Subject: Walking trainer for rehabilitation clinics, 200 a year

Hello,

We equip physiotherapy clinics and rehabilitation wards. Many of their patients arrive in a wheelchair and cannot stand alone. Today it takes two or three staff to hold one patient up and move the legs. We want an exoskeleton walking trainer on a wheeled frame, which one therapist can run: it brings the patient from sitting to standing, holds them there and moves their legs in a stepping motion on the spot.

Patients weigh up to 100 kg and are 150 to 185 cm tall. For the transfer, it must take patients from a sitting height of 520 mm or lower, and a full lift may take 20 s. We need an adjustable pace, up to at least 14 steps a minute, with the patient's whole weight on either leg. If the patient slumps, the machine must hold them.

It has to pass a 900 mm doorway. In use it may be 1,050 mm long and 1,450 mm high, so that the therapist can see and reach over it. Keep it under 125 kg, as staff push it from room to room. Floors are indoor and level, and everything is wiped with disinfectant daily.

It runs on 230 V mains, rated 480 W, and must satisfy IEC 60601-1. It must not tip on a 10° slope, the usual test for patient hoists, wherever the patient sits or stands. It needs an emergency stop. A power cut must never drop a patient, and staff must be able to free them without power.

We expect to buy 200 a year at about €7,000 each, and have little money for tooling. How and where it is made is up to you.

Kind regards,
Purchasing, rehabilitation equipment

---

**What a 100 kg patient asks of the machine**

The hard case is the whole weight, 981 N, on one foot late in a stride. The hip swings 32.5° forward and 22.5° back. The next case is the same weight on the rear edge of the lowered seat, behind the rear wheels. The rest is fit: doorway, height and patient size.

**Main choices**

| Question | Taken | Alternative, and why it loses |
|---|---|---|
| Holding the patient | Saddle and waist harness | An overhead sling hangs above a 1,850 mm head; the limit is 1,450 mm |
| Moving the knee | Linkage led by the hip | A knee motor needs about 190 N m: a second large drive in each leg, with leads across the hip |
| Hip gearing | Worm 100:1, then spur 153:14 | A size 40 worm alone gives 26 N m; about 245 is needed |
| Raising the seat | Arm and linear actuator | A column needs 480 mm of stroke but must shut below a 467 mm seat, so it needs several stages |
| Frame | Welded steel tube | Castings need tooling, which 200 a year and the price do not support |

**One motor for hip and knee**

The worst place is about 16.5° back, where the thigh puts the knee 365 × sin 16.5° = 104 mm behind the hip. The linkage turns the shank there about 0.7 times as fast as the thigh, which adds some 93 mm with the leg at a middle length. The lever is 197 mm, and 981 N ask 193 N m. With the leg's own weight I estimate 200 N m, or 245 with the load on the very heel.

A 180 W motor at 3,000 rpm gives 0.573 N m. Through the worm (0.46 efficient) and spur stage (0.96) that is 0.573 × 100 × 0.46 × 10.93 × 0.96 = 277 N m at 16°/s. The leg swings only 55°, so a toothed sector replaces a full wheel.

The footplate hangs 166 mm inboard of the inner hip bearing, and the bearings stand 46.5 mm apart. Weight alone loads the inner one with 981 × 212.5 / 46.5 = 4.5 kN. With gear and linkage forces I estimate 9 to 13 kN, against 27 kN static. The leg therefore has its own 25 mm shaft and two roller bearings, and the gearbox carries only the force on its pinion. The weight alone bends that shaft at the inner bearing with 981 × 0.166 = 163 N m, or 106 MPa. Gear and linkage forces and the notch at its shoulder come on top, so its strength and fatigue have to be worked out before release.

A rod from the thigh swings a rocker. A lever locked to the rocker moves a link down to the shank. With the leg at a middle length, the hip 10° forward and the weight on the ball of the foot, the link carries 981 × (63 + 130) / 44 = 4.3 kN, and somewhat more at the longest setting, so it is 10 mm plate. The knee stays within 2.5° of straight from the rear stop to there, then bends to 25°. The price is one knee angle for each hip angle, in swing as in stance.

**Legs that fit, and feet that stay clear**

Eleven holes, 16 mm apart, set the shank. At the longest setting the toe of a straight leg is √(901² + 201²) = 923 mm from a hip axis 940 mm up. The slight bend of the knee adds up to 3 mm, which leaves about 14 mm to the floor. The slider still laps the shank by 83 mm. The shank has 3 mm walls; left plain, its mouth would see an estimated 176 MPa with the weight on the ball of the foot. In S235 that would leave a factor of 360 / 176 = 2.0 against breaking, where IEC 60601-1 asks at least 2.5 of parts that hold a patient, and 4 while loads or strength are not accurately known. S355 alone gives 470 / 176 = 2.7, so the shank is S355 and has a collar welded round its mouth, 10 mm high with 10 mm walls. Against bending, the collar alone offers 10 × 10² / 6 = 167 mm³, where even 40 mm of plain wall offers 40 × 3² / 6 = 60 mm³; its sides span 50 mm instead of 37. That leaves 176 × 60 / 167 × 50 / 37 = 86 MPa, and 470 / 86 = 5.5. A finished leg is load-tested before any patient stands on it.

**Lifting from wheelchair height**

The lowered saddle is level, 467 mm high. Its middle lies 535 mm behind the arm's pivot, and the actuator pushes on a lever of 105 mm. So 1,000 N ask 5.1 kN, and 6.3 kN on the rear edge, before the arm's weight. The actuator gives 8 kN. Its 100 mm stroke at 6 mm/s takes 17 s.

For boarding, both legs go 22° forward, which brings the hips over the middle of the saddle. After the lift, the saddle drops clear of the stride. A closed ring of 50 mm webbing with two 9 kN buckles holds a slumping patient.

**A base open at the back**

Hoops of 50 × 25 × 3 mm tube carry the hips. The wheelbase is 738 mm. The middle of the lowered saddle is 43 mm ahead of the castor axles, but its rear edge is 85 mm behind them, so tipping backward governs.

I put the empty trainer's 103 kg at 405 mm ahead of these axles and 670 mm up, and a 100 kg patient on the rear edge at 640 mm up. Together they lie (103 × 405 − 100 × 85) / 203 = 164 mm ahead and 655 mm up, and tip at 14°. The worst place is partway through the lift, where the patient is 235 mm higher and again 85 mm behind: 164 mm ahead and 771 mm up, or 12°. Rails 110 mm shorter would leave 54 mm, and 5° on the lowered saddle. Beside the hoops the rails see about 70 MPa.

**When the power goes**

The worms and the lead screw lock themselves. A hexagon key winds each leg back, a collar lowers the seat, and a plunger frees each knee. The stop button cuts the drive supply and shorts every motor.

The console holds a bought medical power supply, the controller and the touchscreen. Two leads loop from it to each hip cover and are gripped inside. No cable crosses a hip or knee. The seat lead is tied to the lower rail and the right upright, with slack for the lift.

Both hips at their rated current would draw 461 W at 24 V, which only a supply of 96% efficiency would keep within 480 W. The controller therefore holds all drives together to 16 A, or 384 W. With some 10 W for the electronics, a supply of 88% efficiency takes 394 / 0.88 = 448 W. One hip at its rated 9.6 A leaves the other 6.4 A, or 183 N m; I estimate 55 N m for a leg in swing.

**Making 200 a year with little tooling**

| Pieces | Material | Process, and what it asks |
|---|---|---|
| Base, hoops, rails, legs, seat arm | S235 tube; shanks S355 | Bent or sawn; crush sleeves where bolts cross the hoops and front rails |
| Carriers, decks, cheeks, links, foot brackets | S235 plate, 6 to 12 mm | Laser; precise bores finished afterwards |
| Thigh hubs and lugs, knee blocks, shank collars, hip stops, harness brackets | S355 | Turned, milled or laser-cut |
| Hip shafts, pinions, sectors, knee pins | C45 | Turned or laser-cut; teeth hobbed and hardened |
| Seat pivot pins | 42CrMo4 | Turned |
| Bearing housings, console brackets | Aluminium 6061-T6 | Turned; milled |
| Covers, guards, side panels, lid | DC01, 1 to 2 mm | Laser; folded or rolled where shaped |
| Bushes | Phosphor bronze | Turned and reamed |
| Saddle and arm pads | Plywood, foam, synthetic leather | Routed, cut, stretched |
| Belt and straps | Fabric | Cut and sewn |

Both pilots in each hip carrier are bored in one set-up, which keeps the gear centres. Gearmotors, actuator, bearings, wheels, buckles and all electrical units but the controller board are bought.

**Building and servicing**

The frames are welded and coated first. The hip units are built on the bench, set on ledges in the hoops, shimmed and bolted. Legs, covers, seat, console, armrests and belt follow. The hip cover comes off with three screws and leaves its leads in place.

**Verdict on the brief**

| Target | Verdict |
|---|---|
| 100 kg on either leg | To be tested. The shank's mouth sees an estimated 86 MPa, a factor of 5.5; the drive is rated 275 N m against 245 estimated at a middle leg length, and 245 + 981 × 0.7 × 0.080 × sin 16.5° = 261 at the longest |
| 150 to 185 cm | Missed above about 170 cm. Hip height is about 0.53 of stature, 980 mm at 185 cm; the leg reaches 898 mm. The thigh length is fixed. The hip axis must rise by 980 − 898 = 82 mm, and thigh and knee link must become adjustable. With the shank also 80 mm beyond its middle setting, the hip then needs 245 + 981 × (0.082 + 0.7 × 0.080) × sin 16.5° = 283 N m, over the 275 rated, so the longest legs must swing less far back; seat lift and tilt have to be worked out again |
| Seat 520 mm, lift 20 s | Met: 467 mm, 17 s |
| 14 steps a minute | To be tested under full weight, with the current cap working; 16 by calculation, as a swing of 46° with its ramps takes 46 / 16 + 0.85 = 3.7 s |
| Holding a slump | To be tested at 1,000 N a side |
| One therapist | Not shown; the transfer from a wheelchair, strapping in and release by hand have to be tried by one person |
| 900 mm doorway | Met: about 820 mm with a castor turned out and the spare lead hanging |
| 1,050 mm long, 1,450 mm high | Met: about 940 mm with the longest leg fully back, 952 mm as the saddle swings up; 1,283 mm with the armrests at the top |
| 125 kg | Estimated at 103 to 113 kg; to be weighed |
| 10° tilt | Met by estimate: on the saddle's rear edge 14° when lowered and 12° partway through the lift. Mid-saddle 19°, standing 22° |
| 480 W | Met by the current cap: 448 W. Without it, both hips at their current limits would take 514 W, before supply losses |
| IEC 60601-1 | Supply bought to it, whole machine to be tested; the shank's mouth has an estimated factor of 5.5 where up to 4 is asked. The cuff bracket, at 180 MPa, has only 470 / 180 = 2.6; it must go from 8 to 10 mm plate, for 180 × (8 / 10)² = 115 MPa and 4.1. The factors of the other parts that hold a patient, such as hip shafts, sliders, foot brackets, seat arm and seat pivot pins, are still to be calculated |
| Emergency stop, power cut, release by hand | Provided; to be tested under load |
| Disinfectant | Missed on belt, cuffs, straps and leg pads: their bare fabric and foam soak it up, and need sealed, wipeable covers. Console lid sealed; knee bushes are open, so to be tested |
| €7,000 | Not costed; bought units, made parts and labour must be priced first. One motor a leg, bought gearboxes, and laser and tube work without dies serve it |

The model that follows doesn't have the longer leg, the thicker cuff brackets or the wipeable covers yet, which must be in before it can be delivered to this brief. The missing strength factors and the leg's load test hold up its release, since a patient could fall.

design.py (build123d, millimetres) builds the pieces and their assembly, and ends with product, the parts list, where each made piece names the folder of its shop programs. Its other words: bodies: what moves as one, the first standing still; joins: how the copies of a body hold; joints: a tree, each at 0 in the pose drawn; stops: copies that meet at the end of a range; loops: pins that close a linkage; couples: gears, screws, belts and cables; cables: drawn only; order: each copy with the way it comes from, and how far; show: about six seconds of the product at work; slings: cloth or cord fast to two bodies; seat: steadied by a rider; carries: the load of its use; yearly: how many are made in a year; spec: the ratings, loads, sizes and flows of such a product; drives: what moves each axis; tools: tool points with their payload; unit: two parts of one bought reducer or screw. Part 1 of 5:

FILE: design.py
"""IM500 exoskeleton walking trainer: a welded steel frame on four wheels, two powered legs and a lifting saddle.

x runs across, the console is at -y, and the user steps in from +y. Of every pair, the copy at -x is the left one and comes first.
"""

import math
from collections import namedtuple
from functools import cache
from itertools import accumulate

from build123d import *


Tube = namedtuple("Tube", "w h wall r")  # of a bent tube, w lies in the plane of the bend
Bore = namedtuple("Bore", "at along d depth kind", defaults=["clear"])  # kind: clear, tap or ream
X, Y, Z = Vector(1, 0, 0), Vector(0, 1, 0), Vector(0, 0, 1)
SIDES, HANDS = (-1, 1), {-1: "Left", 1: "Right"}
PITCH = {3: 0.5, 4: 0.7, 5: 0.8, 6: 1, 8: 1.25, 12: 1.75, 16: 2}
CLEAR = {3: 3.4, 4: 4.5, 5: 5.5, 6: 6.6, 8: 8.5}
VENT_D = 4  # lets the air out of a tube that is welded shut
LEAD_IN = 0.5


def polar(radius, degrees):
    return radius * math.cos(math.radians(degrees)), radius * math.sin(math.radians(degrees))


def bolt_circle(diameter):
    return [polar(diameter / 2, 45 + 90 * k) for k in range(4)]


def sleeved(at, along):
    """An M8 bolt's way through a frame tube; the far wall is opened for a crush sleeve."""
    return [Bore(at, along, CLEAR[8], FRAME_WALL + 1), Bore(Vector(at) + along * FRAME_H, -along, CRUSH_D + 0.2, FRAME_WALL + 1)]


def tapped(at, along, d, wall):
    """A thread right through a wall."""
    return Bore(at, along, d, wall + 2.5 * PITCH[d], "tap")


# ---- Base
FRAME_W, FRAME_H, FRAME_WALL, FRAME_CORNER = 50, 25, 3, 4.5
FLAT_TUBE = Tube(FRAME_W, FRAME_H, FRAME_WALL, FRAME_CORNER)
EDGE_TUBE = Tube(FRAME_H, FRAME_W, FRAME_WALL, FRAME_CORNER)
CRUSH_D, CRUSH_WALL, CRUSH_LENGTH = 12, 1.5, FRAME_H - FRAME_WALL  # where a bolt crosses a tube; welded in and dressed flush
SIDE_X = 340
SIDE_IN, SIDE_OUT = SIDE_X - FRAME_W / 2, SIDE_X + FRAME_W / 2
BASE_TOP = 100
BASE_Z, BASE_UNDER = BASE_TOP - FRAME_H / 2, BASE_TOP - FRAME_H
BOW_Y, RAIL_END_Y = -340, 540  # long enough not to tip with a user on the saddle's rear edge
BOW_R, SEAM_Y = 75, -255
BOW_PATH = [(-SIDE_X, SEAM_Y - BOW_Y, 0), (-SIDE_X, 0, 0), (SIDE_X, 0, 0), (SIDE_X, SEAM_Y - BOW_Y, 0)]
SPIGOT, SPIGOT_IN_BOW, SPIGOT_IN_RAIL = Tube(43, 18, 0, 2), 9, 60
SPIGOT_DROP = (FRAME_H - SPIGOT.h) / 2 - FRAME_WALL  # it lies on the tube's floor
BOW_BOLTS = (17, 43)  # behind the seam
RAIL_Y = SEAM_Y + 4  # the seam holds the spigot's fillet weld
RAIL_LENGTH = RAIL_END_Y - RAIL_Y
CASTOR_Y, CASTOR_TRAIL, CASTOR_WHEEL_D, CASTOR_W, CASTOR_THREAD = RAIL_END_Y - 30, 28, 66, 70, 12
CASTOR_BOSS_D = 22
SPIGOT_HOLES = [Bore((SPIGOT.w / 2, y, SPIGOT_DROP), -X, CLEAR[8], SPIGOT.w + 1) for y in BOW_BOLTS]
RAIL_HOLES = [*(Bore((FRAME_W / 2, SEAM_Y + y - RAIL_Y, 0), -X, CLEAR[8], FRAME_W + 1) for y in BOW_BOLTS),
              Bore((0, CASTOR_Y - RAIL_Y, -FRAME_H / 2), Z, CASTOR_BOSS_D + 0.2, FRAME_WALL + 1)]
CASTOR_BOSS_H = FRAME_H - FRAME_WALL
WHEEL_D, WHEEL_W, WHEEL_Y, WHEEL_PLATE_T, WHEEL_PLATE_EDGE = 70, 44, -256, 4, 12

# ---- Side frames
HOOP_DEPTH, HOOP_TOP, HOOP_R = 250, 1015, 45
HOOP_LEGS = (FRAME_H / 2, HOOP_DEPTH - FRAME_H / 2)
HOOP_CROWN = HOOP_TOP - FRAME_H / 2
HOOP_PATH = [(0, HOOP_LEGS[0], BASE_TOP), (0, HOOP_LEGS[0], HOOP_CROWN), (0, HOOP_LEGS[1], HOOP_CROWN), (0, HOOP_LEGS[1], BASE_TOP)]
FLANGE_BOLTS, HEIGHT_PITCH = (424, 621), 38  # the front rails can be set two holes higher
HIP_BOLT_X, BRACKET_BOLTS, TOP_BOLT = 352, (830, 886), 940  # the top bolt keeps the hip unit in place while the console is off
HIP_BOLTS = (*BRACKET_BOLTS, TOP_BOLT)
PANEL_T, PANEL_INSET, PANEL_SCREWS = 1, 3, (130, 340, 560, 760, 912)
RIVET_NUT_D, RIVET_NUT_HEAD, RIVET_NUT_LENGTH = 7, 1, 9  # M5
PANEL_X = SIDE_OUT + RIVET_NUT_HEAD
BRACE_Y, BRACE_Z, BRACE_R = -112.5, 375, 75
BRACE_PATH = [(0, BRACE_Y, BASE_TOP), (0, BRACE_Y, BRACE_Z), (0, 0, BRACE_Z)]
BRACE_HOLES = [Bore((0, BRACE_Y + FRAME_H / 2, BASE_TOP + 30), -Y, VENT_D, FRAME_WALL + 1)]
STAY_LENGTH = HOOP_DEPTH - 2 * FRAME_H
STAY_HOLES = [Bore((0, STAY_LENGTH - 30, FRAME_H / 2), -Z, 8, FRAME_WALL + 1)]
ROUND_D, ROUND_WALL = 22, 3  # handlebar tube, 7/8 inch; the wall takes a pull of 500 N
HANDRAIL_X, HANDRAIL_END_X, HANDRAIL_LEG, HANDRAIL_RISE, HANDRAIL_R = 353, 168, 153, 35, 33
HANDRAIL_PATH = [(0, 0, 0), (0, HANDRAIL_LEG, 0), (HANDRAIL_X - HANDRAIL_END_X, HANDRAIL_LEG, 0)]
GRIP_D, GRIP_BORE, GRIP_END, RAIL_GRIP_LENGTH, POST_GRIP_LENGTH = 32, 21.3, 3, 155, 122  # a grip is stretched onto its tube


def hoop_bolts(side):
    """Where bolts enter a hoop, and which way."""
    return [*((Vector(0, 0, z + k * HEIGHT_PITCH), Y) for z in FLANGE_BOLTS for k in range(3)),
            *((Vector(side * (HIP_BOLT_X - SIDE_X), y, z), way) for y, way in ((0, Y), (HOOP_DEPTH, -Y)) for z in HIP_BOLTS)]


def hoop_holes(side):
    return [*(hole for bolt in hoop_bolts(side) for hole in sleeved(*bolt)),
            *(Bore((side * FRAME_W / 2, y, z), -side * X, RIVET_NUT_D, FRAME_WALL + 1) for y in HOOP_LEGS for z in PANEL_SCREWS)]


# ---- Front rails. Welded to their post with 6 mm fillets, they twist as one under the seat: 100 kg gives about 90 MPa
CROSS_TUBE, CROSS_Y, CROSS_R, CROSS_Z = Tube(FRAME_H, 40, FRAME_WALL, FRAME_CORNER), -147.5, 45, (475, 586)
FLANGE_T, FLANGE_W, FLANGE_EDGE = 8, 46, 13
CROSS_PATH = [(-SIDE_X, -FLANGE_T - CROSS_Y, 0), (-SIDE_X, 0, 0), (SIDE_X, 0, 0), (SIDE_X, -FLANGE_T - CROSS_Y, 0)]
SEAT_BOLTS = [(x, z) for x in (-28, 28) for z in (-9.5, 9.5)]
CROSS_HOLES = [hole for x, z in SEAT_BOLTS for hole in sleeved((x, -CROSS_TUBE.w / 2, z), Y)]
POST_BAR, POST_LENGTH = Tube(30, FRAME_H, 0, 2), CROSS_Z[1] - CROSS_Z[0] - CROSS_TUBE.h

HIP_Y, HIP_Z, HIP_FLEXION, HIP_EXTENSION, SWITCH_EARLY = 175, 940, 32.5, 22.5, 3
HIP_MIDDLE, HIP_SWING = (HIP_FLEXION - HIP_EXTENSION) / 2, (HIP_FLEXION + HIP_EXTENSION) / 2
MODULE, PINION_TEETH, SECTOR_TEETH, BACKLASH, WORM_RATIO = 1.5, 14, 153, 0.08, 100
SHIFT = 0.5  # of the teeth's profile, outward on the pinion and inward on the sector, so that the pinion is not undercut
GEAR_CENTRES, PINION_D, SECTOR_R = MODULE * (PINION_TEETH + SECTOR_TEETH) / 2, MODULE * (PINION_TEETH + 2 + 2 * SHIFT), MODULE * (SECTOR_TEETH / 2 + 1 - SHIFT)
GEAR_LEAN = 48  # the pinion lies so far ahead of plumb
GEAR_AT = polar(GEAR_CENTRES, -90 - GEAR_LEAN)
SECTOR_T, SECTOR_HALF, SECTOR_HUB_R, SECTOR_WINDOW = 20, 33, 36, [(-48, -14, 8), (-48, 14, 8), (-86, 39, 8), (-101, 0, 60), (-86, -39, 8)]
DECK_Z, DECK_T, DECK_Y = 990, 6, HOOP_DEPTH / 2
CARRIER_X, CARRIER_T, CARRIER_HALF, CARRIER_TOP, CARRIER_BOTTOM = 276, 8, 113, DECK_Z - HIP_Z, -123
CARRIER_BACK = CARRIER_X + CARRIER_T
CARRIER_REACH, CARRIER_NOTCH = 78, (28, 15)  # of its two flanges; the notch clears the hoop's bends
SHIM_T, SHIM_W, SHIM_EDGE = 1, 20, BRACKET_BOLTS[0] - HIP_Z - CARRIER_BOTTOM  # shims of 0.5 to 2 take up the scatter of hoop and carrier
LEDGE_W, LEDGE_H, LEDGE_T = 34, 20, 8  # hip unit and shims rest on two of these until their bolts are in
BEARING_D, BEARING_OD, BEARING_W = 25, 52, 15  # two NJ 205 E roller bearings carry the overhung leg; set back to back, the ribs of their inner rings hold the shaft both ways
RACE_D, RACE_RIB_D, RACE_RIB_BORE, RACE_RIB_W = 31.5, 34.7, 43.3, 3
HOUSING_D, HOUSING_PILOT_D, HOUSING_PILOT, HOUSING_LENGTH, HOUSING_LIP, HOUSING_LIP_D = 80, 58, 7.5, 63, 3, 46
HOUSING_PCD, CAP_PCD, CAP_T, CAP_SPIGOT, CAP_RECESS, CAP_BORE, CAP_EYE = 69, 67, 6, 6, 8.5, 45, 18
CAP_X = CARRIER_BACK + HOUSING_LENGTH + CAP_T
BEARING_X = (CARRIER_BACK - HOUSING_PILOT + HOUSING_LIP, CARRIER_BACK + HOUSING_LENGTH - CAP_SPIGOT - BEARING_W)
SPACER_LENGTH = BEARING_X[1] - BEARING_X[0] - BEARING_W
OUTER_SPACER, INNER_SPACER = (BEARING_OD - 0.2, HOUSING_LIP_D), (32, BEARING_D + 0.2)
SECTOR_X = CARRIER_X - 6 - SECTOR_T
HUB_D, HUB_LENGTH, HUB_PCD = 70, 45, 52
HUB_SCREWS = [polar(HUB_PCD / 2, 30 + 60 * k) for k in range(6)]  # six M8 clamp the hub to the sector and carry 375 N m; the key clocks them
HUB_X = SECTOR_X - HUB_LENGTH
SHAFT_X = HUB_X + 1
SHAFT_COLLAR_D, SHAFT_COLLAR = 32, (SECTOR_X + SECTOR_T - SHAFT_X, BEARING_X[0] - SHAFT_X)
GREASE_GAP_D, LIP_RELIEF = SHAFT_COLLAR_D + 1, 1  # the housing is packed with grease, which a narrow gap round the shaft's collar keeps in
SHAFT_SLIP_D, SHAFT_SEAT_D = BEARING_D - 0.03, BEARING_D + 0.01  # f7 under the hub, k6 in the bearings
SHAFT_GROOVE, SHAFT_GROOVE_D, SHAFT_GROOVE_W = BEARING_X[1] + BEARING_W - SHAFT_X, 23.9, 1.3  # DIN 471, 25
SHAFT_LENGTH, SHAFT_THREAD = SHAFT_GROOVE + 5, 20
KEY_W, KEY_H, KEY_LENGTH, KEY_DEPTH, KEY_AT, KEYWAY_TO = 8, 7, 63, 4, 36.5, 15.8  # DIN 6885 A 8 x 7; it runs into the collar, so that it bears on the whole sector
END_WASHER_D, END_WASHER_T = 36, 3
ANGLE_MAGNET_D, ANGLE_MAGNET_T, ANGLE_SEAT_D, ANGLE_SEAT, ANGLE_GAP = 8, 3, 8.2, 1.5, 2.5  # the angle sensor reads the magnet through the cap's eye, in about 50 mT
HOLDER_D, HOLDER_SUNK = 16, 5  # an aluminium holder in the shaft's end keeps the magnet clear of the steel
HOLDER_X, ANGLE_MAGNET_X = SHAFT_X + SHAFT_LENGTH - HOLDER_SUNK, CAP_X - ANGLE_GAP - ANGLE_MAGNET_T
HOLDER_LENGTH = ANGLE_MAGNET_X + ANGLE_SEAT - HOLDER_X
SENSOR_D, SENSOR_H, SENSOR_EAR_T, SENSOR_SCREWS = 22, 6, 2, (-16, 16)
GEARBOX_R, GEARBOX_W, GEARBOX_PILOT_D, GEARBOX_PILOT, GEARBOX_PCD, WORM_OFFSET, WORM_AT = 46, 72, 60, 6, 75, 40, 37  # a worm box of size 40
OUTPUT_D, OUTPUT_OD, OUTPUT_KEYWAY_TO = 18, 30, 11.8  # its hollow shaft
MOTOR_D, MOTOR_LENGTH, MOTOR_DROP, CRANK_KEY, TERMINAL_TOP = 80, 100, 47, 5, 6
PINION_X = SECTOR_X - 1
PINION_W = CARRIER_BACK - GEARBOX_PILOT - PINION_X  # the pinion is cut on its shaft, and its teeth run on to the hollow shaft's end
PINION_GROOVE, PINION_GROOVE_D, PINION_GROOVE_W = CARRIER_BACK + GEARBOX_W - PINION_X, 17, 1.3  # DIN 471, 18
PINION_SHAFT_D, PINION_LENGTH = OUTPUT_D - 0.03, PINION_GROOVE + 5
PINION_KEY, PINION_KEY_LENGTH, PINION_KEY_DEPTH, PINION_KEY_AT = 6, 56, 3.5, 65  # DIN 6885 A 6 x 6: 26 MPa at the peak torque
STOP_D, STOP_R, STOP_LENGTH, STOP_SPIGOT_D, STOP_SPIGOT, STOP_THREAD = 18, 75, 28, 12, 6, 14
SWITCH_R, SWITCH_GAP, SWITCH_LENGTH = 52, 1, 35  # the switches see the sector before the stops, and never touch it
STOP_ANGLE = SECTOR_HALF + HIP_SWING + math.degrees(math.asin(STOP_D / 2 / STOP_R))
STOPS = [polar(STOP_R, -90 - GEAR_LEAN + way * STOP_ANGLE) for way in SIDES]
SWITCHES = [polar(SWITCH_R, -90 - GEAR_LEAN + way * (SECTOR_HALF + HIP_SWING - SWITCH_EARLY)) for way in SIDES]
GUARD_T, GUARD_ENDS, GUARD_TOP, GUARD_BOTTOM = 1.5, (-128, 58), CARRIER_TOP - 1, -119
LEAD_X, LEAD_Z, CORD_GRIP_Z, LEAD_HOLE_D, MOTOR_LEAD_OUT, SWITCH_LEAD_OUT = 303, 856, 930, 20, -2.3, 4  # the hole passes a GX16 plug; the leads climb to it behind the cover, and cross over the gear case
HOUSING_SCREWS = bolt_circle(HOUSING_PCD)
GEARBOX_SCREWS = [(GEAR_AT[0] + u, GEAR_AT[1] + v) for u, v in bolt_circle(GEARBOX_PCD)]
CARRIER_HOLES = [Bore((u, v, 0), Z, d, CARRIER_T + 1) for d, places in ((CLEAR[6], HOUSING_SCREWS + GEARBOX_SCREWS), (STOP_SPIGOT_D, STOPS), (8.2, SWITCHES)) for u, v in places]
CARRIER_FLANGE_HOLES = [tapped((HIP_BOLT_X - CARRIER_BACK, z - HIP_Z, 0), Z, 8, CARRIER_T) for z in HIP_BOLTS]
HOUSING_HOLES = [*(Bore((u, v, 0), Z, 6, 15, "tap") for u, v in HOUSING_SCREWS),
                 *(Bore((u, v, HOUSING_LENGTH), -Z, 5, 12, "tap") for u, v in bolt_circle(CAP_PCD))]
CAP_HOLES = [*(Bore((u, v, CAP_T), -Z, CLEAR[5], CAP_T + 1) for u, v in bolt_circle(CAP_PCD)),
             *(tapped((u, 0, CAP_T), -Z, 3, CAP_T + CAP_SPIGOT - CAP_RECESS) for u in SENSOR_SCREWS)]
HUB_HOLES = [Bore((u, v, 0), Z, CLEAR[8], HUB_LENGTH + 1) for u, v in HUB_SCREWS]
SECTOR_HOLES = [Bore((0, 0, SECTOR_T), -Z, BEARING_D, SECTOR_T + 2, "ream"), *(tapped((u, v, 0), Z, 8, SECTOR_T) for u, v in HUB_SCREWS)]
BOX_X, BOX_OUT, BOX_HALF, BOX_T, BOX_BEND = 192, SIDE_IN - 0.5, 123, 2, 4
BOX_BOTTOM, BOX_REAR_BOTTOM = 826, 882  # between the limit switches, knee link and thigh stay 25 off these two edges
BOX_LIP, BOX_LIP_ANGLE = 10, 25  # the front wall's lower edge is turned in
BOX_FLANGE, DECK_SCREW_X, DECK_SCREWS = 26, 209, (-70, -45, 45)

# ---- Legs
LEG_X, THIGH_LENGTH, KNEE_RANGE, KNEE_OVER = 224, 365, 90, 3  # the knee's stop lies KNEE_OVER degrees past straight
KNEE_Z = HIP_Z - THIGH_LENGTH
THIGH_TUBE, THIGH_OVERHANG = Tube(35, 30, 4, 5), 15
GUSSET_T, GUSSET_DROP, GUSSET_TOE, GUSSET_HEEL, GUSSET_APART = 4, 80, 3, 20, 21  # two gussets behind and the lug in front carry the thigh's moment into the hub: 50 MPa a stride at their toes under 100 kg
SHANK_TUBE, SHANK_TOP, SHANK_BOTTOM = Tube(40, 30, 3, 4.5), -24, -359  # from the knee axis
SHANK_COLLAR, SHANK_COLLAR_H = Tube(SHANK_TUBE.w + 20.2, SHANK_TUBE.h + 20.2, 10, SHANK_TUBE.r + 10), 10  # stiffens the mouth: 86 MPa with 100 kg on the ball of one foot
KNEE_PIN_D, KNEE_HEAD_D, KNEE_HEAD_H, KNEE_THREAD = 12, 18, 8, 14
PIN_PLAY, BUSH_PRESS = 0.1, 0.05  # pressing a bush in takes up nearly half of the play
BLOCK_PLUG, BLOCK_TOP, BLOCK_FLANGE_T, BLOCK_NOSE = Tube(26.4, 21.4, 0, 2), 18, 4, 21
KNEE_BUSH_D, KNEE_BUSH_LENGTH, BUSH_FLANGE_D, KNEE_BUSH_FLANGE = 16, 6, 20, 2
BUSH_OVERSIZE = 0.1  # the leg's bushes are reamed so much over their pin's size; pressed in, they leave 0.06 to 0.12 of play on a bought shoulder screw
OUTER_CHEEK_T, INNER_CHEEK_T, CHEEK_SCREWS, CHEEK_BOTTOM, CHEEK_R = 6, 10, (-34, -54), -64, 21
INNER_CHEEK, INNER_CHEEK_HOLE = [(-66, 44, 14), (-66, -50, 16), (-20, CHEEK_BOTTOM, 20), (20, CHEEK_BOTTOM, 6), (20, 40, 18)], (-50, -34)
KNEE_W = SHANK_TUBE.w + OUTER_CHEEK_T + INNER_CHEEK_T
KNEE_PIN_LENGTH = KNEE_W + 2  # its head and washer never clamp the cheeks
DOWEL_D, DOWEL_PRESS, DOWEL_LENGTH, DOWEL_THREAD = 10, 0.03, KNEE_W - 2, 14  # two dowels take the outer cheek's shear off its screws; the inner one, which the link pulls, is also welded
CHEEK_SCREW_LENGTH, CHEEK_FLANGE_D, CHEEK_FLANGE_T = 12, 14, 1.5  # the screw's flange bears on the cheek around the dowel
STOP_PLATE_T, STOP_PLATE_W, STOP_PLATE_H, STOP_NOTCH_D = 4, 36, 42, 6
STOP_PLATE_DROP = (THIGH_OVERHANG + BLOCK_FLANGE_T + polar(SHANK_TUBE.h / 2 + STOP_PLATE_T, KNEE_OVER)[1]) / polar(1, KNEE_OVER)[0]
SHANK_SLOT, SLOT_W = (-68, -187), 6.6
SLIDER_TUBE, SLIDER_LENGTH, SLIDER_FIRST, SLIDER_PITCH, SLIDER_COUNT, SLIDER_SET = Tube(33, 23, 3.5, 4.5), 260, 39, 16, 11, 4  # cold-drawn tube
SLIDER_SUNK = 9  # the slider stands in a window of the foot bracket, and is welded on both faces
SOLE_Z = 135
SLIDER_BOLT_Z = SOLE_Z + SLIDER_FIRST + SLIDER_SET * SLIDER_PITCH
SLIDER_KNOB_Z, SLIDER_STUD = SLIDER_BOLT_Z + 2.5 * SLIDER_PITCH, 16  # a knob behind the shank presses the slider between two of its holes
KNOB_BOSS_D, KNOB_BOSS_LENGTH, KNOB_SPIGOT_D = 16, 10, 12
SHOULDER_D, SHOULDER_LENGTH, SHOULDER_THREAD = 6, SHANK_TUBE.h + 0.2, 9.5  # ISO 7379, 6 x 30 +0.25: its nut seats on the shoulder, not on the tube
SHANK_IN, SHANK_OUT, SHANK_FRONT = LEG_X - SHANK_TUBE.w / 2, LEG_X + SHANK_TUBE.w / 2, HIP_Y - SHANK_TUBE.h / 2

# The knee linkage, which holds and leads the knee both ways. A rod from a lug on the thigh swings a rocker, and a lever that is locked to the rocker carries the link's top pin.
# From the rear stop to 10 degrees forward the knee stays within 2.5 degrees of straight; then it bends, to 25 at the front stop. 100 kg on the ball of one foot load the link with 4.3 kN.
LINK_W, LINK_T, LINK_EYE = 18, 10, (-45, 28)  # from the knee axis
LINK_TOP, ROCKER_PIVOT, ROD_ENDS = (-66, -36), (-150.5, -54), ((-76, -12), (-93, 18))  # from the hip axis; the rod's ends on lug and rocker
LEVER_T, ROCKER_T, THIGH_LUG_T, END_PLAY = 6, 12, 8, 0.5
LINK_X, LEVER_X, ROCKER_X = SHANK_IN + KNEE_BUSH_FLANGE + END_PLAY, SHANK_IN - LEVER_T, SHANK_IN + END_PLAY
ROCKER_FACE = ROCKER_X + ROCKER_T  # the lug's outer face lies in this plane too
ROCKER_ROD_X, ROCKER_POST_X = ROCKER_FACE + KNEE_BUSH_FLANGE + END_PLAY, ROCKER_FACE + KNEE_BUSH_FLANGE
LINK_PIN_GRIP, GUIDE_PIN_GRIP, LUG_PIN_GRIP, ROCKER_PIN_GRIP = (t + KNEE_BUSH_FLANGE + 2 * END_PLAY for t in (INNER_CHEEK_T, LEVER_T, THIGH_LUG_T, ROCKER_T))
SHOULDER_HEADS = {12: (8, 18, 2.5, 5), 16: (12, 24, 3, 6)}  # low-head shoulder screws: thread, head's diameter and height, key
LINK_FOOT, LINK_HEAD = Vector(LINK_X, HIP_Y + LINK_EYE[0], KNEE_Z + LINK_EYE[1]), Vector(LINK_X, HIP_Y + LINK_TOP[0], HIP_Z + LINK_TOP[1])
LINK_LENGTH, ROCKER_ROD_LENGTH = (LINK_HEAD - LINK_FOOT).length, math.dist(*ROD_ENDS)
LINK_HOLES, ROCKER_ROD_HOLES = ([tapped((0, v, 0), Z, 8, LINK_T) for v in (0, length)] for length in (LINK_LENGTH, ROCKER_ROD_LENGTH))
LEVER_EYE, ROCKER_EYE = ((u - ROCKER_PIVOT[0], v - ROCKER_PIVOT[1]) for u, v in (LINK_TOP, ROD_ENDS[1]))  # from the rocker's pivot
ROCKER_SCREW_D, ROCKER_SCREW_GRIP, ROCKER_SCREW_THREAD = 16, ROCKER_POST_X - LEVER_X + END_PLAY, 16
ROCKER_BUSH_D, ROCKER_BUSH_FLANGE_D, ROCKER_BUSH_FLANGE = 20, 26, KNEE_BUSH_FLANGE - END_PLAY  # pressed into the rocker; the lever turns on its free end
ROCKER_POST, ROCKER_POST_LENGTH = Tube(FRAME_H, FRAME_H, 0, 2), CARRIER_X - ROCKER_POST_X
COLUMN_LENGTH = CARRIER_TOP - ROCKER_PIVOT[1] - ROCKER_POST.h / 2  # a length of frame tube ties the post to carrier and deck
ROCKER_HUB_R, EYE_R, LOCK_BOSS_R, LEVER_TAIL_R = 17, 12, 14, 9
ROCKER_HOLLOW, THIGH_LUG_HOLLOWS = (75, 42, -16), [(-64, -38, -14), (-47, -57, -14)]  # room for the lug's eye at the rear stop, and for the link's head
LOCK_R, LOCK_ANGLE, LOCK_THREAD, LOCK_PIN_D, LOCK_STROKE, LOCK_LENGTH, LOCK_ACCESS_D = 48, 28, 16, 10, 6, 33, 6.5
LOCK_AT, LEVER_STOP_R, LEVER_STOP_D, LEVER_STOP_LENGTH, LEVER_SLOT_W = polar(LOCK_R, LOCK_ANGLE), 26, 6, 16, 6.3  # the end of the lever's slot stops the knee when it is fully bent
LEVER_STOP, ROCKER_AXIS = polar(LEVER_STOP_R, LOCK_ANGLE), Vector(ROCKER_FACE, HIP_Y + ROCKER_PIVOT[0], HIP_Z + ROCKER_PIVOT[1])
LOCK_AXIS = ROCKER_AXIS + Vector(0, *LOCK_AT)


def lever_fall(knee):
    """How far the unlocked lever turns down when the hanging leg's knee is bent so far."""
    arm, eye = Vector(LEVER_EYE), Vector(LINK_EYE).rotate(Axis.Z, knee) - Y * THIGH_LENGTH - Vector(ROCKER_PIVOT)
    return arm.get_angle(eye) - math.degrees(math.acos((arm.length ** 2 + eye.length ** 2 - LINK_LENGTH ** 2) / (2 * arm.length * eye.length)))


LEVER_RISE, LEVER_FALL = -lever_fall(-KNEE_OVER), lever_fall(KNEE_RANGE)
LEVER_HOLES = [Bore((*place, LEVER_T), -Z, d, LEVER_T + 2, "ream") for place, d in (((0, 0), ROCKER_BUSH_D), (LEVER_EYE, KNEE_BUSH_D), (LOCK_AT, LOCK_PIN_D + 0.1))]
ROCKER_HOLES = [*(Bore((*place, ROCKER_T), -Z, d, ROCKER_T + 2, "ream") for place, d in (((0, 0), ROCKER_BUSH_D), (ROCKER_EYE, KNEE_BUSH_D), (LEVER_STOP, LEVER_STOP_D))),
                tapped((*LOCK_AT, ROCKER_T), -Z, LOCK_THREAD, ROCKER_T)]
THIGH_LUG_HOLES = [Bore((*ROD_ENDS[0], THIGH_LUG_T), -Z, KNEE_BUSH_D, THIGH_LUG_T + 2, "ream")]
ROCKER_POST_HOLES = [Bore((0, 0, 0), Z, SHOULDER_HEADS[ROCKER_SCREW_D][0], ROCKER_SCREW_THREAD + 4, "tap")]
COLUMN_HOLES = [Bore((0, FRAME_H / 2, 15), -Y, VENT_D, FRAME_WALL + 1)]

THIGH_HOLES = [Bore((THIGH_TUBE.w / 2, 0, -THIGH_LENGTH), -X, KNEE_PIN_D, THIGH_TUBE.w + 2, "ream"),
               tapped((0, THIGH_TUBE.h / 2, -THIGH_LENGTH), -Y, 8, THIGH_TUBE.wall)]
BLOCK_HOLES = [Bore((BLOCK_PLUG.w / 2, 0, 0), -X, KNEE_PIN_D, BLOCK_PLUG.w + 2, "ream"),
               Bore((0, BLOCK_PLUG.h / 2, 0), -Y, 8, BLOCK_PLUG.h / 2 - 1.5, "tap")]
CHEEK_BORES = [((0, 0), KNEE_BUSH_D), *(((0, z), DOWEL_D) for z in CHEEK_SCREWS)]
OUTER_CHEEK_HOLES = [Bore((*place, OUTER_CHEEK_T), -Z, d, OUTER_CHEEK_T + 2, "ream") for place, d in CHEEK_BORES]
INNER_CHEEK_HOLES = [*(Bore((*place, INNER_CHEEK_T), -Z, d, INNER_CHEEK_T + 2, "ream") for place, d in (*CHEEK_BORES, (LINK_EYE, KNEE_BUSH_D))),
                     Bore((*INNER_CHEEK_HOLE, INNER_CHEEK_T), -Z, CLEAR[6], INNER_CHEEK_T + 1)]
SHANK_HOLES = [*(Bore((SHANK_TUBE.w / 2, 0, z), -X, DOWEL_D, SHANK_TUBE.w + 2, "ream") for z in CHEEK_SCREWS),
               Bore((0, -SHANK_TUBE.h / 2, SLIDER_BOLT_Z - KNEE_Z), Y, CLEAR[6], SHANK_TUBE.h + 1),
               Bore((0, SHANK_TUBE.h / 2, SLIDER_KNOB_Z - KNEE_Z), -Y, KNOB_SPIGOT_D + 0.2, SHANK_TUBE.wall + 1)]
SLIDER_HOLES = [Bore((0, -SLIDER_TUBE.h / 2, SLIDER_FIRST + k * SLIDER_PITCH), Y, CLEAR[6], SLIDER_TUBE.h + 1) for k in range(SLIDER_COUNT)]
FOOT_Y = SHANK_FRONT + SHANK_TUBE.wall + SLIDER_TUBE.h / 2  # the slider lies against the shank's front wall

# ---- Feet and cuffs, with y from the leg's axis and x from the machine's middle
FOOT_X, FOOT_W, FOOT_T, FOOT_TOE, FOOT_HEEL, FOOT_CORNER = 121, 112, 3, -201, 82, 14
FOOT_SIDES, FOOT_SIDE_H, FOOT_SCREWS, FOOT_SLOT = (-165, 15), 30, (-36, 36), 12
FOOT_SIDE_OUT = FOOT_W / 2 + 2 * FOOT_T
FOOT_BRACKET_T, FOOT_BRACKET_W, FOOT_BRACKET_END, FOOT_BRACKET_FRONT = 12, 60, 129, -62  # it widens under the sole to carry 100 kg on one foot
FOOT_BRACKET_HOLES = [tapped((u, 0, FOOT_BRACKET_T), -Z, 6, FOOT_BRACKET_T) for u in FOOT_SCREWS]
HEEL_D, HEEL_T, HEEL_H, HEEL_LEG = FOOT_W - 2, 2, 38, 10
STRAP_T, STRAP_W, STRAP_Y, SEAM_GAP, LAP = 3, 50, -110, 0.5, 75  # straps are sewn, and the instep strap is closed by hook and loop, over the length LAP
STRAP_SLOT_Z, STRAP_SLOT, STRAP_TOP, STRAP_ARCH, LAP_GAP = 18.5, (STRAP_W + 2, STRAP_T + 2), 76, (36, 20, 25), 0.1
RING_X, RING_Z, RING_SIZE, RING_WIRE = -80, 38, (STRAP_W + 12, 16), 4  # on the middle of the wire
CUFF_X, CUFF_Z, CUFF_FRONT, CUFF_FLAT, CUFF_R = 107, 464, -53, 44, 54
CUFF_BRACKET_T, CUFF_BRACKET_R, SHELL_T = 8, 12, 5  # 100 kg on the leading leg push the cuff with 710 N: 180 MPa in the bracket
CUFF_HALF = CUFF_FLAT / 2 + CUFF_R
CUFF_BRACKET_H, CUFF_BRACKET_STEP, CUFF_BRACKET_END, CUFF_BOLTS, CUFF_SCREWS = 56, 196, 57, (-12, 12), (-17, 17)
CUFF_BRACKET_HOLES = [Bore((0, -SHANK_TUBE.h / 2 - CUFF_BRACKET_T, z), Y, CLEAR[6], CUFF_BRACKET_T + 1) for z in CUFF_BOLTS]
CUFF_SLOT, CUFF_SLOT_W = 2 * (CUFF_SCREWS[1] + 6), 6  # short, so that the cuff stays clear of the bracket's step and the seat actuator
NUT_PLATE_T, NUT_PLATE_W, NUT_PLATE_H = 8, 30, 44  # slides in the shank
NUT_PLATE_HOLES = [tapped((0, z, 0), Z, 6, NUT_PLATE_T) for z in CUFF_BOLTS]
SPONGE = (24, 14, SHANK_TUBE.h - 2 * SHANK_TUBE.wall - NUT_PLATE_T)  # as squeezed; it keeps the nut plate where it is put
SHELL_H, SHELL_WRAP = 76, (22, 80)  # degrees on the inner and the outer side
SHELL_HOLES = [tapped((u, -SHELL_T, 0), Y, 5, SHELL_T) for u in CUFF_SCREWS]
LINING_T, LINING_INSET = 8, 3
PAD_T, PAD_BOTTOM, PAD_TOP, PAD_BACK, PAD_EARS = 5, -62, 79, 129, (93, 105)  # the inner and the outer ear
WEB_T, WEB_W, WEB_SLOT = 2, 50, (8, 52)  # seat-belt webbing, and the slots that it runs through
BUCKLE, BUCKLE_BAR = (64, 64, 6), 7  # each buckle takes two straps round its end bars, and their tails set the girth
CALF_STRAP_UP, CALF_STRAP_BACK, CALF_STRAP_R, CALF_TAIL = 12, 139, 10, 76
LEG_STRAP_W, LEG_STRAP_T, LEG_STRAP_ENDS, LEG_STRAP_LEAN = 25, 4, (-560, 80), 5  # along the strap, from the hip axis, through which it runs; 120 of it is spare for tall users
LEG_STRAP_X = CUFF_X + CUFF_HALF - PAD_T
SIDE_PAD, SIDE_PAD_AT = [(-26, -98, 12), (26, -98, 12), (74, -25, 60), (74, 68, 50), (-74, 68, 50), (-74, -25, 60)], -50
KNEE_PAD, KNEE_PAD_AT, KNEE_PAD_T = [(22, 52, 8), (-22, 52, 8), (-34, 18, 40), (-34, -45, 16), (34, -45, 16), (34, 18, 40)], (-430, -438), 26  # on the outer and the inner ear
SIDE_PAD_T = BOX_X - LEG_STRAP_X + LEG_STRAP_T / 2
PILLOW_ROWS = [(0, 1), (0.3, 0.985), (0.72, 0.8), (1, 0.45)]  # share of the thickness, and of the outline there

# ---- Seat lift
SEAT_PLATE_T, SEAT_PLATE_W, SEAT_PLATE_H = 8, 78, CROSS_TUBE.h
SEAT_PLATE_Y = CROSS_Y + CROSS_TUBE.w / 2
SEAT_PLATE_HOLES = [tapped((x, z, 0), Z, 8, SEAT_PLATE_T) for x, z in SEAT_BOLTS]
LUG_T, LUG_REACH, LUG_R, LUG_GAP, SEAT_PIN_D = 5, 31, 14, 33, 10
LUG_HOLES = [Bore((0, 0, LUG_T), -Z, SEAT_PIN_D, LUG_T + 2, "ream")]
PIVOT_Y = SEAT_PLATE_Y + SEAT_PLATE_T + LUG_REACH
SEAT_RANGE, SEAT_LIFT, ARM_RISE = 32, 22, 4  # parked, the saddle is clear of the stride; SEAT_RANGE lower it lies level, and SEAT_LIFT higher it has brought the user's hips to the hip axis
ARM_TUBE, ARM_TAIL, ARM_KNEE, ARM_SEAT, ARM_R = Tube(40, 20, 2.5, 4), 20, 400, 255, 100
ARM_CORNER = Vector(0, *polar(ARM_KNEE, ARM_RISE))
SADDLE_WAY, SADDLE_UP = Vector(0, *polar(1, SEAT_RANGE)), Vector(0, *polar(1, SEAT_RANGE + 90))
ARM_PATH = [Vector(0, *polar(-ARM_TAIL, ARM_RISE)), ARM_CORNER, ARM_CORNER + SADDLE_WAY * ARM_SEAT]
SEAT_HUB_D, SEAT_HUB_LENGTH, SEAT_BUSH_D, SEAT_BUSH_LENGTH, SEAT_BUSH_FLANGE = 24, 28, 14, 10, 2
ARM_HOLES = [Bore((ARM_TUBE.h / 2, 0, 0), -X, SEAT_HUB_D + 0.2, ARM_TUBE.h + 1)]
ROD_LUG_T, ROD_LUG_AT, ROD_LUG_DROP, ROD_LUG_BASE, ROD_LUG_R = 8, 50, 35, (-18, 45), 12
ROD_LUG_HOLES = [Bore((0, 0, ROD_LUG_T), -Z, SEAT_PIN_D, ROD_LUG_T + 2, "ream")]
ROD_D, PIN_HEAD_D, PIN_HEAD_H, PIN_TIP, CLIP_GROOVE_D, CLIP_GROOVE_W = 20, 14, 2.5, 4, 8, 1.1  # DIN 6799, 8
ROD_PIN_GRIP, PIVOT_PIN_GRIP = ROD_D + 0.5, LUG_GAP + 2 * LUG_T + 1  # from head to groove
SADDLE_NOSE, SADDLE_LENGTH, SADDLE_FOAM = 54, 255, 32  # parked, the nose stands behind the user's thighs up to the limit switch
SADDLE = [(-84, 0, 32), (84, 0, 32), (116, SADDLE_LENGTH, 35), (-116, SADDLE_LENGTH, 35)]
SADDLE_PLATE_T, SADDLE_PLATE, SADDLE_SCREWS = 4, (130, 25, 225), [(u, v) for u in (-48, 48) for v in (50, 200)]
BOARD_T, COVER_T, PAD_EDGE_R, T_NUT_D = 12, 1, 12, 7.5
ACTUATOR_TUBE, ACTUATOR_MOTOR_AT, ACTUATOR_MOTOR_X, ACTUATOR_MOTOR_D, ACTUATOR_DROP = 290, -45, 19, 63, (50, 125)  # the motor hangs under the lower rail, ahead of the cuff's path at every setting
ACTUATOR_FLANGE_D, ACTUATOR_FLANGE_H = ACTUATOR_MOTOR_D + 3, 14
COLLAR_D, COLLAR_AT = 28, (32, 57)  # turned by hand, a collar on the rod lets the seat down without power
SEAT_PIVOT, ACTUATOR_PIVOT = Vector(0, PIVOT_Y, CROSS_Z[1]), Vector(0, PIVOT_Y, CROSS_Z[0])
ROD_EYE = SEAT_PIVOT + ARM_CORNER + SADDLE_WAY * ROD_LUG_AT - SADDLE_UP * (ARM_TUBE.w / 2 + ROD_LUG_DROP)
ACTUATOR_SPANS = [SEAT_PIVOT + (ROD_EYE - SEAT_PIVOT).rotate(Axis.X, angle) - ACTUATOR_PIVOT for angle in (-SEAT_RANGE, 0, SEAT_LIFT)]
ACTUATOR_SHUT, ACTUATOR_LENGTH, ACTUATOR_OPEN = (span.length for span in ACTUATOR_SPANS)
ACTUATOR_IN, ACTUATOR_OUT = (math.floor(10 * travel) / 10 for travel in (ACTUATOR_LENGTH - ACTUATOR_SHUT, ACTUATOR_OPEN - ACTUATOR_LENGTH))

# ---- Armrests and waist belt
POST_X, POST_Y = 243, (40, 215)
SLEEVE_D, SLEEVE_WALL, SLEEVE_LENGTH, KNOB_UP = 28, 2.5, 102, 60
POST_PLAY = (SLEEVE_D - ROUND_D) / 2 - SLEEVE_WALL
SLEEVE_HOLES = [Bore((0, SLEEVE_D / 2, KNOB_UP), -Y, KNOB_SPIGOT_D + 0.2, SLEEVE_D / 4)]
POST_PITCH, POST_STEPS, POST_HOLE_D, KNOB_STUD, KNOB_TIP_D = 24, 3, 9, 35, 7  # a knob's stud enters one of these holes and presses the post's far wall against the sleeve
POST_HOLES = [Bore((0, ROUND_D / 2, KNOB_UP - k * POST_PITCH), -Y, POST_HOLE_D, ROUND_D / 3) for k in range(POST_STEPS)]
POST_FOOT = DECK_Z + DECK_T
ARM_PLATE_Z, ARM_PLATE_T, GRIP_POST_TOP = 1107, 4, 1232
ARM_PAD_X, ARM_PAD_Y, ARM_PAD_W, ARM_PAD_LENGTH, ARM_FOAM = 250, 61, 130, 268, 39
ARM_PAD = [(-ARM_PAD_W / 2, 0, 20), (ARM_PAD_W / 2, 0, 20), (ARM_PAD_W / 2, ARM_PAD_LENGTH, 20), (-ARM_PAD_W / 2, ARM_PAD_LENGTH, 20)]
ARM_SCREWS = [(u, v) for u in (-38, 38) for v in (35, 220)]
# The harness is a closed ring of webbing: four straps, each with an eye sewn round the bar of a closed slot, and a buckle in front and behind. A slump puts 1000 N on each side
BELT_BRACKET_X, BELT_BRACKET_T, BELT_BAR, BELT_LEGS, BELT_LEG_W, BELT_LEG_DROP = LEG_STRAP_X + PAD_T + WEB_T, 6, (52, 300, 16), (84, 180), 36, 95
BELT_BOTTOM, BELT_SIDE_TOP, BELT_CROWN, BELT_FRONT, BELT_BACK, BELT_R = 982, 1080, 1090, 50, 290, 70
BELT_HALF, BELT_Z = BELT_BRACKET_X - WEB_T, 1050
BELLY_STRAP_Y, BELLY_STRAP_R, BELT_TAIL, EYE_TAPER = 20, 25, 105, 10

# ---- Console, about the middle of its underside; its +y is the user's side
CONSOLE_W, CONSOLE_DEPTH, CONSOLE_H, CONSOLE_TILT, CONSOLE_HEEL = 740, 200, 50, 30, (-28, 911)
CONSOLE_FRONT_R, CONSOLE_REAR_R, FLOOR_T, LID_T = 60, 18, 3, 2
LID_EDGE, LID_END_SCREW = 12, 42
LID_SCREWS = [*((x, LID_EDGE - CONSOLE_DEPTH / 2, 180) for x in (-290, 0, 290)), *((x, CONSOLE_DEPTH / 2 - LID_EDGE, 0) for x in (-305, 0, 305)),
              *((side * (CONSOLE_W / 2 - LID_EDGE), LID_END_SCREW, -90 * side) for side in SIDES)]  # with the turn of their tabs
TAB_T, TAB_W, TAB_INNER = 4, 20, 8
TAB_HOLES = [tapped((0, 0, TAB_T), -Z, 4, TAB_T)]
BRACKET_W, BRACKET_DEPTH, BRACKET_BOTTOM, BRACKET_R, BRACKET_EDGE_R, BRACKET_SCREWS = 30, 72, 786, 35, 3, (62, 86)
# GX12 and GX16; limit switches, handset, hips and seat each have another number of pins, so that no plug fits the wrong kind
SMALL_SOCKETS, HANDSET_SOCKET, LARGE_SOCKETS, SEAT_SOCKET = [(-290, -20), (290, -20)], (155, 2), [(-286, 45), (286, 45)], (290, 12)
INLET_AT, INLET_BODY, INLET_FLANGE, INLET_SCREWS = (-165, 5), (30.5, 27), (34, 44), (-18, 18)  # IEC 60320 C14 with a drawer for two fuses, cut-out 31 x 27.5
SUPPLY_AT, SUPPLY_SIZE, SUPPLY_SCREWS = (0, 10), (232, 110, 35), [(x, y) for x in (-95, 95) for y in (-46, 46)]
CLIP_SCREW, EARTH_SCREW, TAG_T, TAG_LENGTH = (-231, -45), (-231, 66), 0.8, 18
LID_EARTH = (EARTH_SCREW[0], CONSOLE_DEPTH / 2 - LID_EDGE, 24)  # one more tab, whose thread is left bare, earths the lid
SERRATED, STUD_NUT_H = {4: (8, 4.3, 0.9), 6: (11, 6.4, 1.2), 8: (15, 8.4, 1.4)}, 3.2  # DIN 6798 A, as tightened; the teeth cut through the coating
EARTH_STACK = list(accumulate((FLOOR_T, SERRATED[4][2], TAG_T, STUD_NUT_H, TAG_T, TAG_T, SERRATED[4][2])))  # washer, the inlet's tag, its own nut, two onward tags, washer, nut
PCB_AT, PCB_SIZE, PCB_T, PCB_CORNER, PCB_HOLES, STANDOFF_H = (184, 0), (120, 160), 1.6, 3, [(x, y) for x in (-53, 47) for y in (-45, 66)], 18
PCB_SUPPLY, PCB_SUPPLY_PITCH, PCB_MOTORS = (-51, 44), 9.52, {"right hip": (53, 44), "seat": (53, 12), "left hip": (53, -20)}  # screw terminals
PCB_PLUGS = {"stop": (-50, -12), "screen": (-50, -28), "seat position": (51, -58),
             **{name: (18 * (k - 2), -72) for k, name in enumerate(("left limits", "left encoder", "handset", "right encoder", "right limits"))}}
BRIDGE_X, LEG_SPREAD, CHIP_BODY, SINK, SINK_FINS = 37, 7.5, (9, 10, 4.4), (11, 26, 12), 7  # a motor's two half bridges lie beside its terminal, under one sink
SCREEN_BEZEL, SCREEN_CORNER, SCREEN_BODY, SCREEN_GLASS = (192, 124, 6), 8, (168, 100, 7), (154, 86)  # 7 inch
SCREEN_SCREWS = [(x, y) for x in (-90, 90) for y in (-56, 56)]
SCREEN_WINDOW, GASKET_T, GASKET_SQUEEZED = (SCREEN_BODY[0] + 1, SCREEN_BODY[1] + 1, 2), 1, 0.8
RIM_GASKET_W, RIM_GASKET_T, RIM_FOOT = 6, 2, FLOOR_T + 1.6  # the lid's tabs stand on the floor and set the squeeze

STOP_BUTTON_AT, STOP_BUTTON_D, MAINS_SWITCH_AT, MAINS_SWITCH_BODY = (-200, 48), 22, (-250, 12), (19, 13)
CONSOLE_PLANE = Plane((0, CONSOLE_HEEL[0] - polar(CONSOLE_DEPTH / 2, CONSOLE_TILT)[0], CONSOLE_HEEL[1] + polar(CONSOLE_DEPTH / 2, CONSOLE_TILT)[1]),
                      x_dir=X, z_dir=(0, *polar(1, 90 - CONSOLE_TILT)))
FLOOR_HOLES = [*(tapped((INLET_AT[0], INLET_AT[1] + y, 0), Z, 3, FLOOR_T) for y in INLET_SCREWS), tapped((*EARTH_SCREW, 0), Z, 4, FLOOR_T),
               *(Bore((PCB_AT[0] + x, PCB_AT[1] + y, 0), Z, 4.2, FLOOR_T + 1) for x, y in PCB_HOLES)]
BRACKET_PROFILE = [(0, BRACKET_BOTTOM), *((-d, CONSOLE_HEEL[1] + (d + CONSOLE_HEEL[0]) * math.tan(math.radians(CONSOLE_TILT))) for d in (0, BRACKET_DEPTH)),
                   (-BRACKET_DEPTH, BRACKET_BOTTOM, BRACKET_R)]
BRACKET_HOLES = [*(Bore((0, -BRACKET_DEPTH, z), Y, CLEAR[8], BRACKET_DEPTH + 1) for z in BRACKET_BOLTS),
                 *(Bore(CONSOLE_PLANE.from_local_coords((0, y, 0)), -CONSOLE_PLANE.z_dir, 6, 15, "tap") for y in BRACKET_SCREWS)]

# ---- Leads
HANDSET_AT, HANDSET_SIZE, MAGNET_D, MAGNET_T, MAGNETS = (140, 480), (16, 50, 130), 15, 3, (35, 100)
THIN_D, LEAD_D, MOTOR_LEAD_D, CORD_D = 3, 5, 7, 9
COIL_AT, COIL_WAY, COIL_R, COIL_PITCH, COIL_TURNS = (379, 12, 378), (1, 1, -7), 5.5, 6.5, 17
TIE_X, TIE_Y, TIE_Z, TIE_W, TIE_TAIL = 232, -85, 660, 3.6, 52
MAINS_PLUG_AT, MAINS_PLUG_WAY = Vector(-198, -14, 878), Vector(0.3, 0, 1).normalized()
SPARE_Y = -30  # a spare lead hangs from the left grip, in this plane
SPARE_FERRITES, SPARE_PLUGS = [(-359, 659), (-403, 411)], [((-404, 522), (5, 0, 3)), ((-410, 336), (-3, 0, 1))]


# ---- Features that many pieces share
def outline(corners, plane=Plane.XY):
    """A face through corners (u, v); a corner (u, v, radius) is rounded."""
    with BuildSketch(plane) as face:
        Polygon(*(corner[:2] for corner in corners), align=None)
        for u, v, *radius in corners:
            if radius:
                fillet(face.vertices().sort_by_distance((u, v, 0))[0], radius[0])
    return face.sketch


def section(tube, plane):
    """The end of a rectangular tube; of a bar, if it has no wall."""
    with BuildSketch(plane) as face:
        RectangleRounded(tube.w, tube.h, tube.r)
        if tube.wall:
            RectangleRounded(tube.w - 2 * tube.wall, tube.h - 2 * tube.wall, tube.r - tube.wall, mode=Mode.SUBTRACT)
    return face.sketch


def annulus(outer, inner, plane=Plane.XY):
    with BuildSketch(plane) as face:
        Circle(outer / 2)
        Circle(inner / 2, mode=Mode.SUBTRACT)
    return face.sketch


def lobes(circles):
    """A face whose edge runs anticlockwise from one circle (u, v, radius) to the next; a negative radius is a hollow."""
    sides = []
    for (*a, r), (*b, s) in zip(circles, circles[1:] + circles[:1]):
        apart = Vector(b) - Vector(a)
        outward = apart.normalized().rotate(Axis.Z, -math.degrees(math.acos((r - s) / apart.length)))
        sides.append((Vector(a) + outward * r, Vector(b) + outward * s))
    with BuildSketch() as face:
        with BuildLine():
            for (start, end), (onward, _) in zip(sides, sides[1:] + sides[:1]):
                Line(start, end)
                TangentArc(end, onward, tangent=end - start)
        make_face()
    return face.sketch


def centre_line(path, radius):
    with BuildLine() as line:
        FilletPolyline(*path, radius=radius)
    return line.wire()


def first_bend(path):
    """The plane at the start of a bent tube: z along the tube, x toward its first bend."""
    a, b, c = map(Vector, path[:3])
    heading = (b - a).normalized()
    return Plane(a, x_dir=(c - b) - heading * (c - b).dot(heading), z_dir=heading)


def strip(middle, t, radii, plane=Plane.XY):
    """The edge of a bent strip, t thick about the line through middle, with the inside radius of each bend."""
    points = [Vector(*p) for p in middle]
    normals = [Z.cross(b - a).normalized() for a, b in zip(points, points[1:])]
    left, right = [], []
    for point, before, after, radius in zip(points, [normals[0], *normals], [*normals, normals[-1]], [0, *radii, 0]):
        shift = (before + after) * (t / 2 / (1 + before.dot(after)))
        turns_left = before.cross(after).Z > 0
        for edge, corner, inside in ((left, point + shift, turns_left), (right, point - shift, not turns_left)):
            edge.append((corner.X, corner.Y, radius + t * (not inside)) if radius else (corner.X, corner.Y))
    return outline(right + left[::-1], plane)


def channel(half, back, tip, t, radius, plane=Plane.XY):
    """The edge of a U: 2 x half wide outside, the outside of its back at v = back, its legs ending at v = tip."""
    u, v = half - t / 2, back + math.copysign(t / 2, tip - back)
    return strip([(-u, tip), (-u, v), (u, v), (u, tip)], t, [radius] * 2, plane)


def hoop_strip(half, low, high, t, low_r, high_r, plane=Plane.XY):
    """The edge of a strip bent to a closed loop, by its inside sizes; its ends meet in the middle of the side at low."""
    u, grow = half + t / 2, math.copysign(t / 2, high - low)
    a, b = low - grow, high + grow
    return strip([(SEAM_GAP / 2, a), (u, a), (u, b), (-u, b), (-u, a), (-SEAM_GAP / 2, a)], t, [low_r, high_r, high_r, low_r], plane)


def turned(profile):
    """Half of a round piece's section, from corners (diameter, z)."""
    return outline([(d / 2, z, *radius) for d, z, *radius in profile], Plane.XZ)


def rod(d, start, way, length, mode=Mode.ADD):
    with Locations(Plane(Vector(start), z_dir=way)):
        Cylinder(d / 2, length, align=(Align.CENTER, Align.CENTER, Align.MIN), mode=mode)


def block(xs, ys, zs, mode=Mode.ADD):
    with Locations(tuple(sum(span) / 2 for span in (xs, ys, zs))):
        Box(*(abs(b - a) for a, b in (xs, ys, zs)), mode=mode)


def hexagon(flats, z):
    with BuildSketch(Plane.XY.offset(z)) as face:
        RegularPolygon(flats / 2, 6, major_radius=False)
    return face.sketch


def drill(holes):
    """Threads stand at their major diameter, and the tap drill goes three pitches deeper; a reamed hole has a lead-in."""
    for hole in holes:
        rod(hole.d, hole.at, hole.along, hole.depth, Mode.SUBTRACT)
        if hole.kind == "tap":
            rod(round(hole.d - PITCH[hole.d] + 0.01, 1), hole.at, hole.along, hole.depth + 3 * PITCH[hole.d], Mode.SUBTRACT)
        if hole.kind == "ream":
            with Locations(Plane(Vector(hole.at), z_dir=hole.along)):
                Cone(hole.d / 2 + LEAD_IN, hole.d / 2 - LEAD_IN, 2 * LEAD_IN, align=(Align.CENTER, Align.CENTER, Align.MIN), mode=Mode.SUBTRACT)


def pierce(points, d, t):
    """Holes through a plate that lies on z = 0."""
    with Locations(*points):
        Hole(d / 2, t)


def teeth(count, numbers, shift):
    """The gaps of an involute wheel that follow the teeth with those numbers; tooth 0 points along x."""
    pitch_r = MODULE * count / 2
    base_r, root_r, tip_r = pitch_r * math.cos(math.radians(20)), pitch_r + (shift - 1.25) * MODULE, pitch_r + (shift + 1) * MODULE + 0.2
    involute = lambda r: math.tan(math.acos(base_r / r)) - math.acos(base_r / r)
    at_pitch = MODULE * (math.pi / 4 - shift * math.tan(math.radians(20))) + BACKLASH / 2
    half_gap = lambda r: math.degrees(at_pitch / pitch_r - involute(pitch_r) + involute(max(r, base_r)))
    start_r = max(base_r, root_r)
    with BuildSketch() as gap:
        with BuildLine():
            for way in SIDES:
                ThreePointArc(*(polar(r, way * half_gap(r)) for r in (start_r, (start_r + tip_r) / 2, tip_r)))
                if start_r > root_r:
                    Line(*(polar(r, way * half_gap(r)) for r in (root_r, start_r)))
            Line(*(polar(root_r, way * half_gap(root_r)) for way in SIDES))
            CenterArc((0, 0), tip_r, -half_gap(tip_r), 2 * half_gap(tip_r))
        make_face()
    with BuildSketch() as gaps:
        with Locations(*(Rot(0, 0, (k + 0.5) * 360 / count) for k in numbers)):
            add(gap.sketch)
    return gaps.sketch


def keyed_bore(d, key_w, key_to):
    with BuildSketch() as face:
        Circle(d / 2)
        Rectangle(key_to, key_w, align=(Align.MIN, Align.CENTER))
    return face.sketch
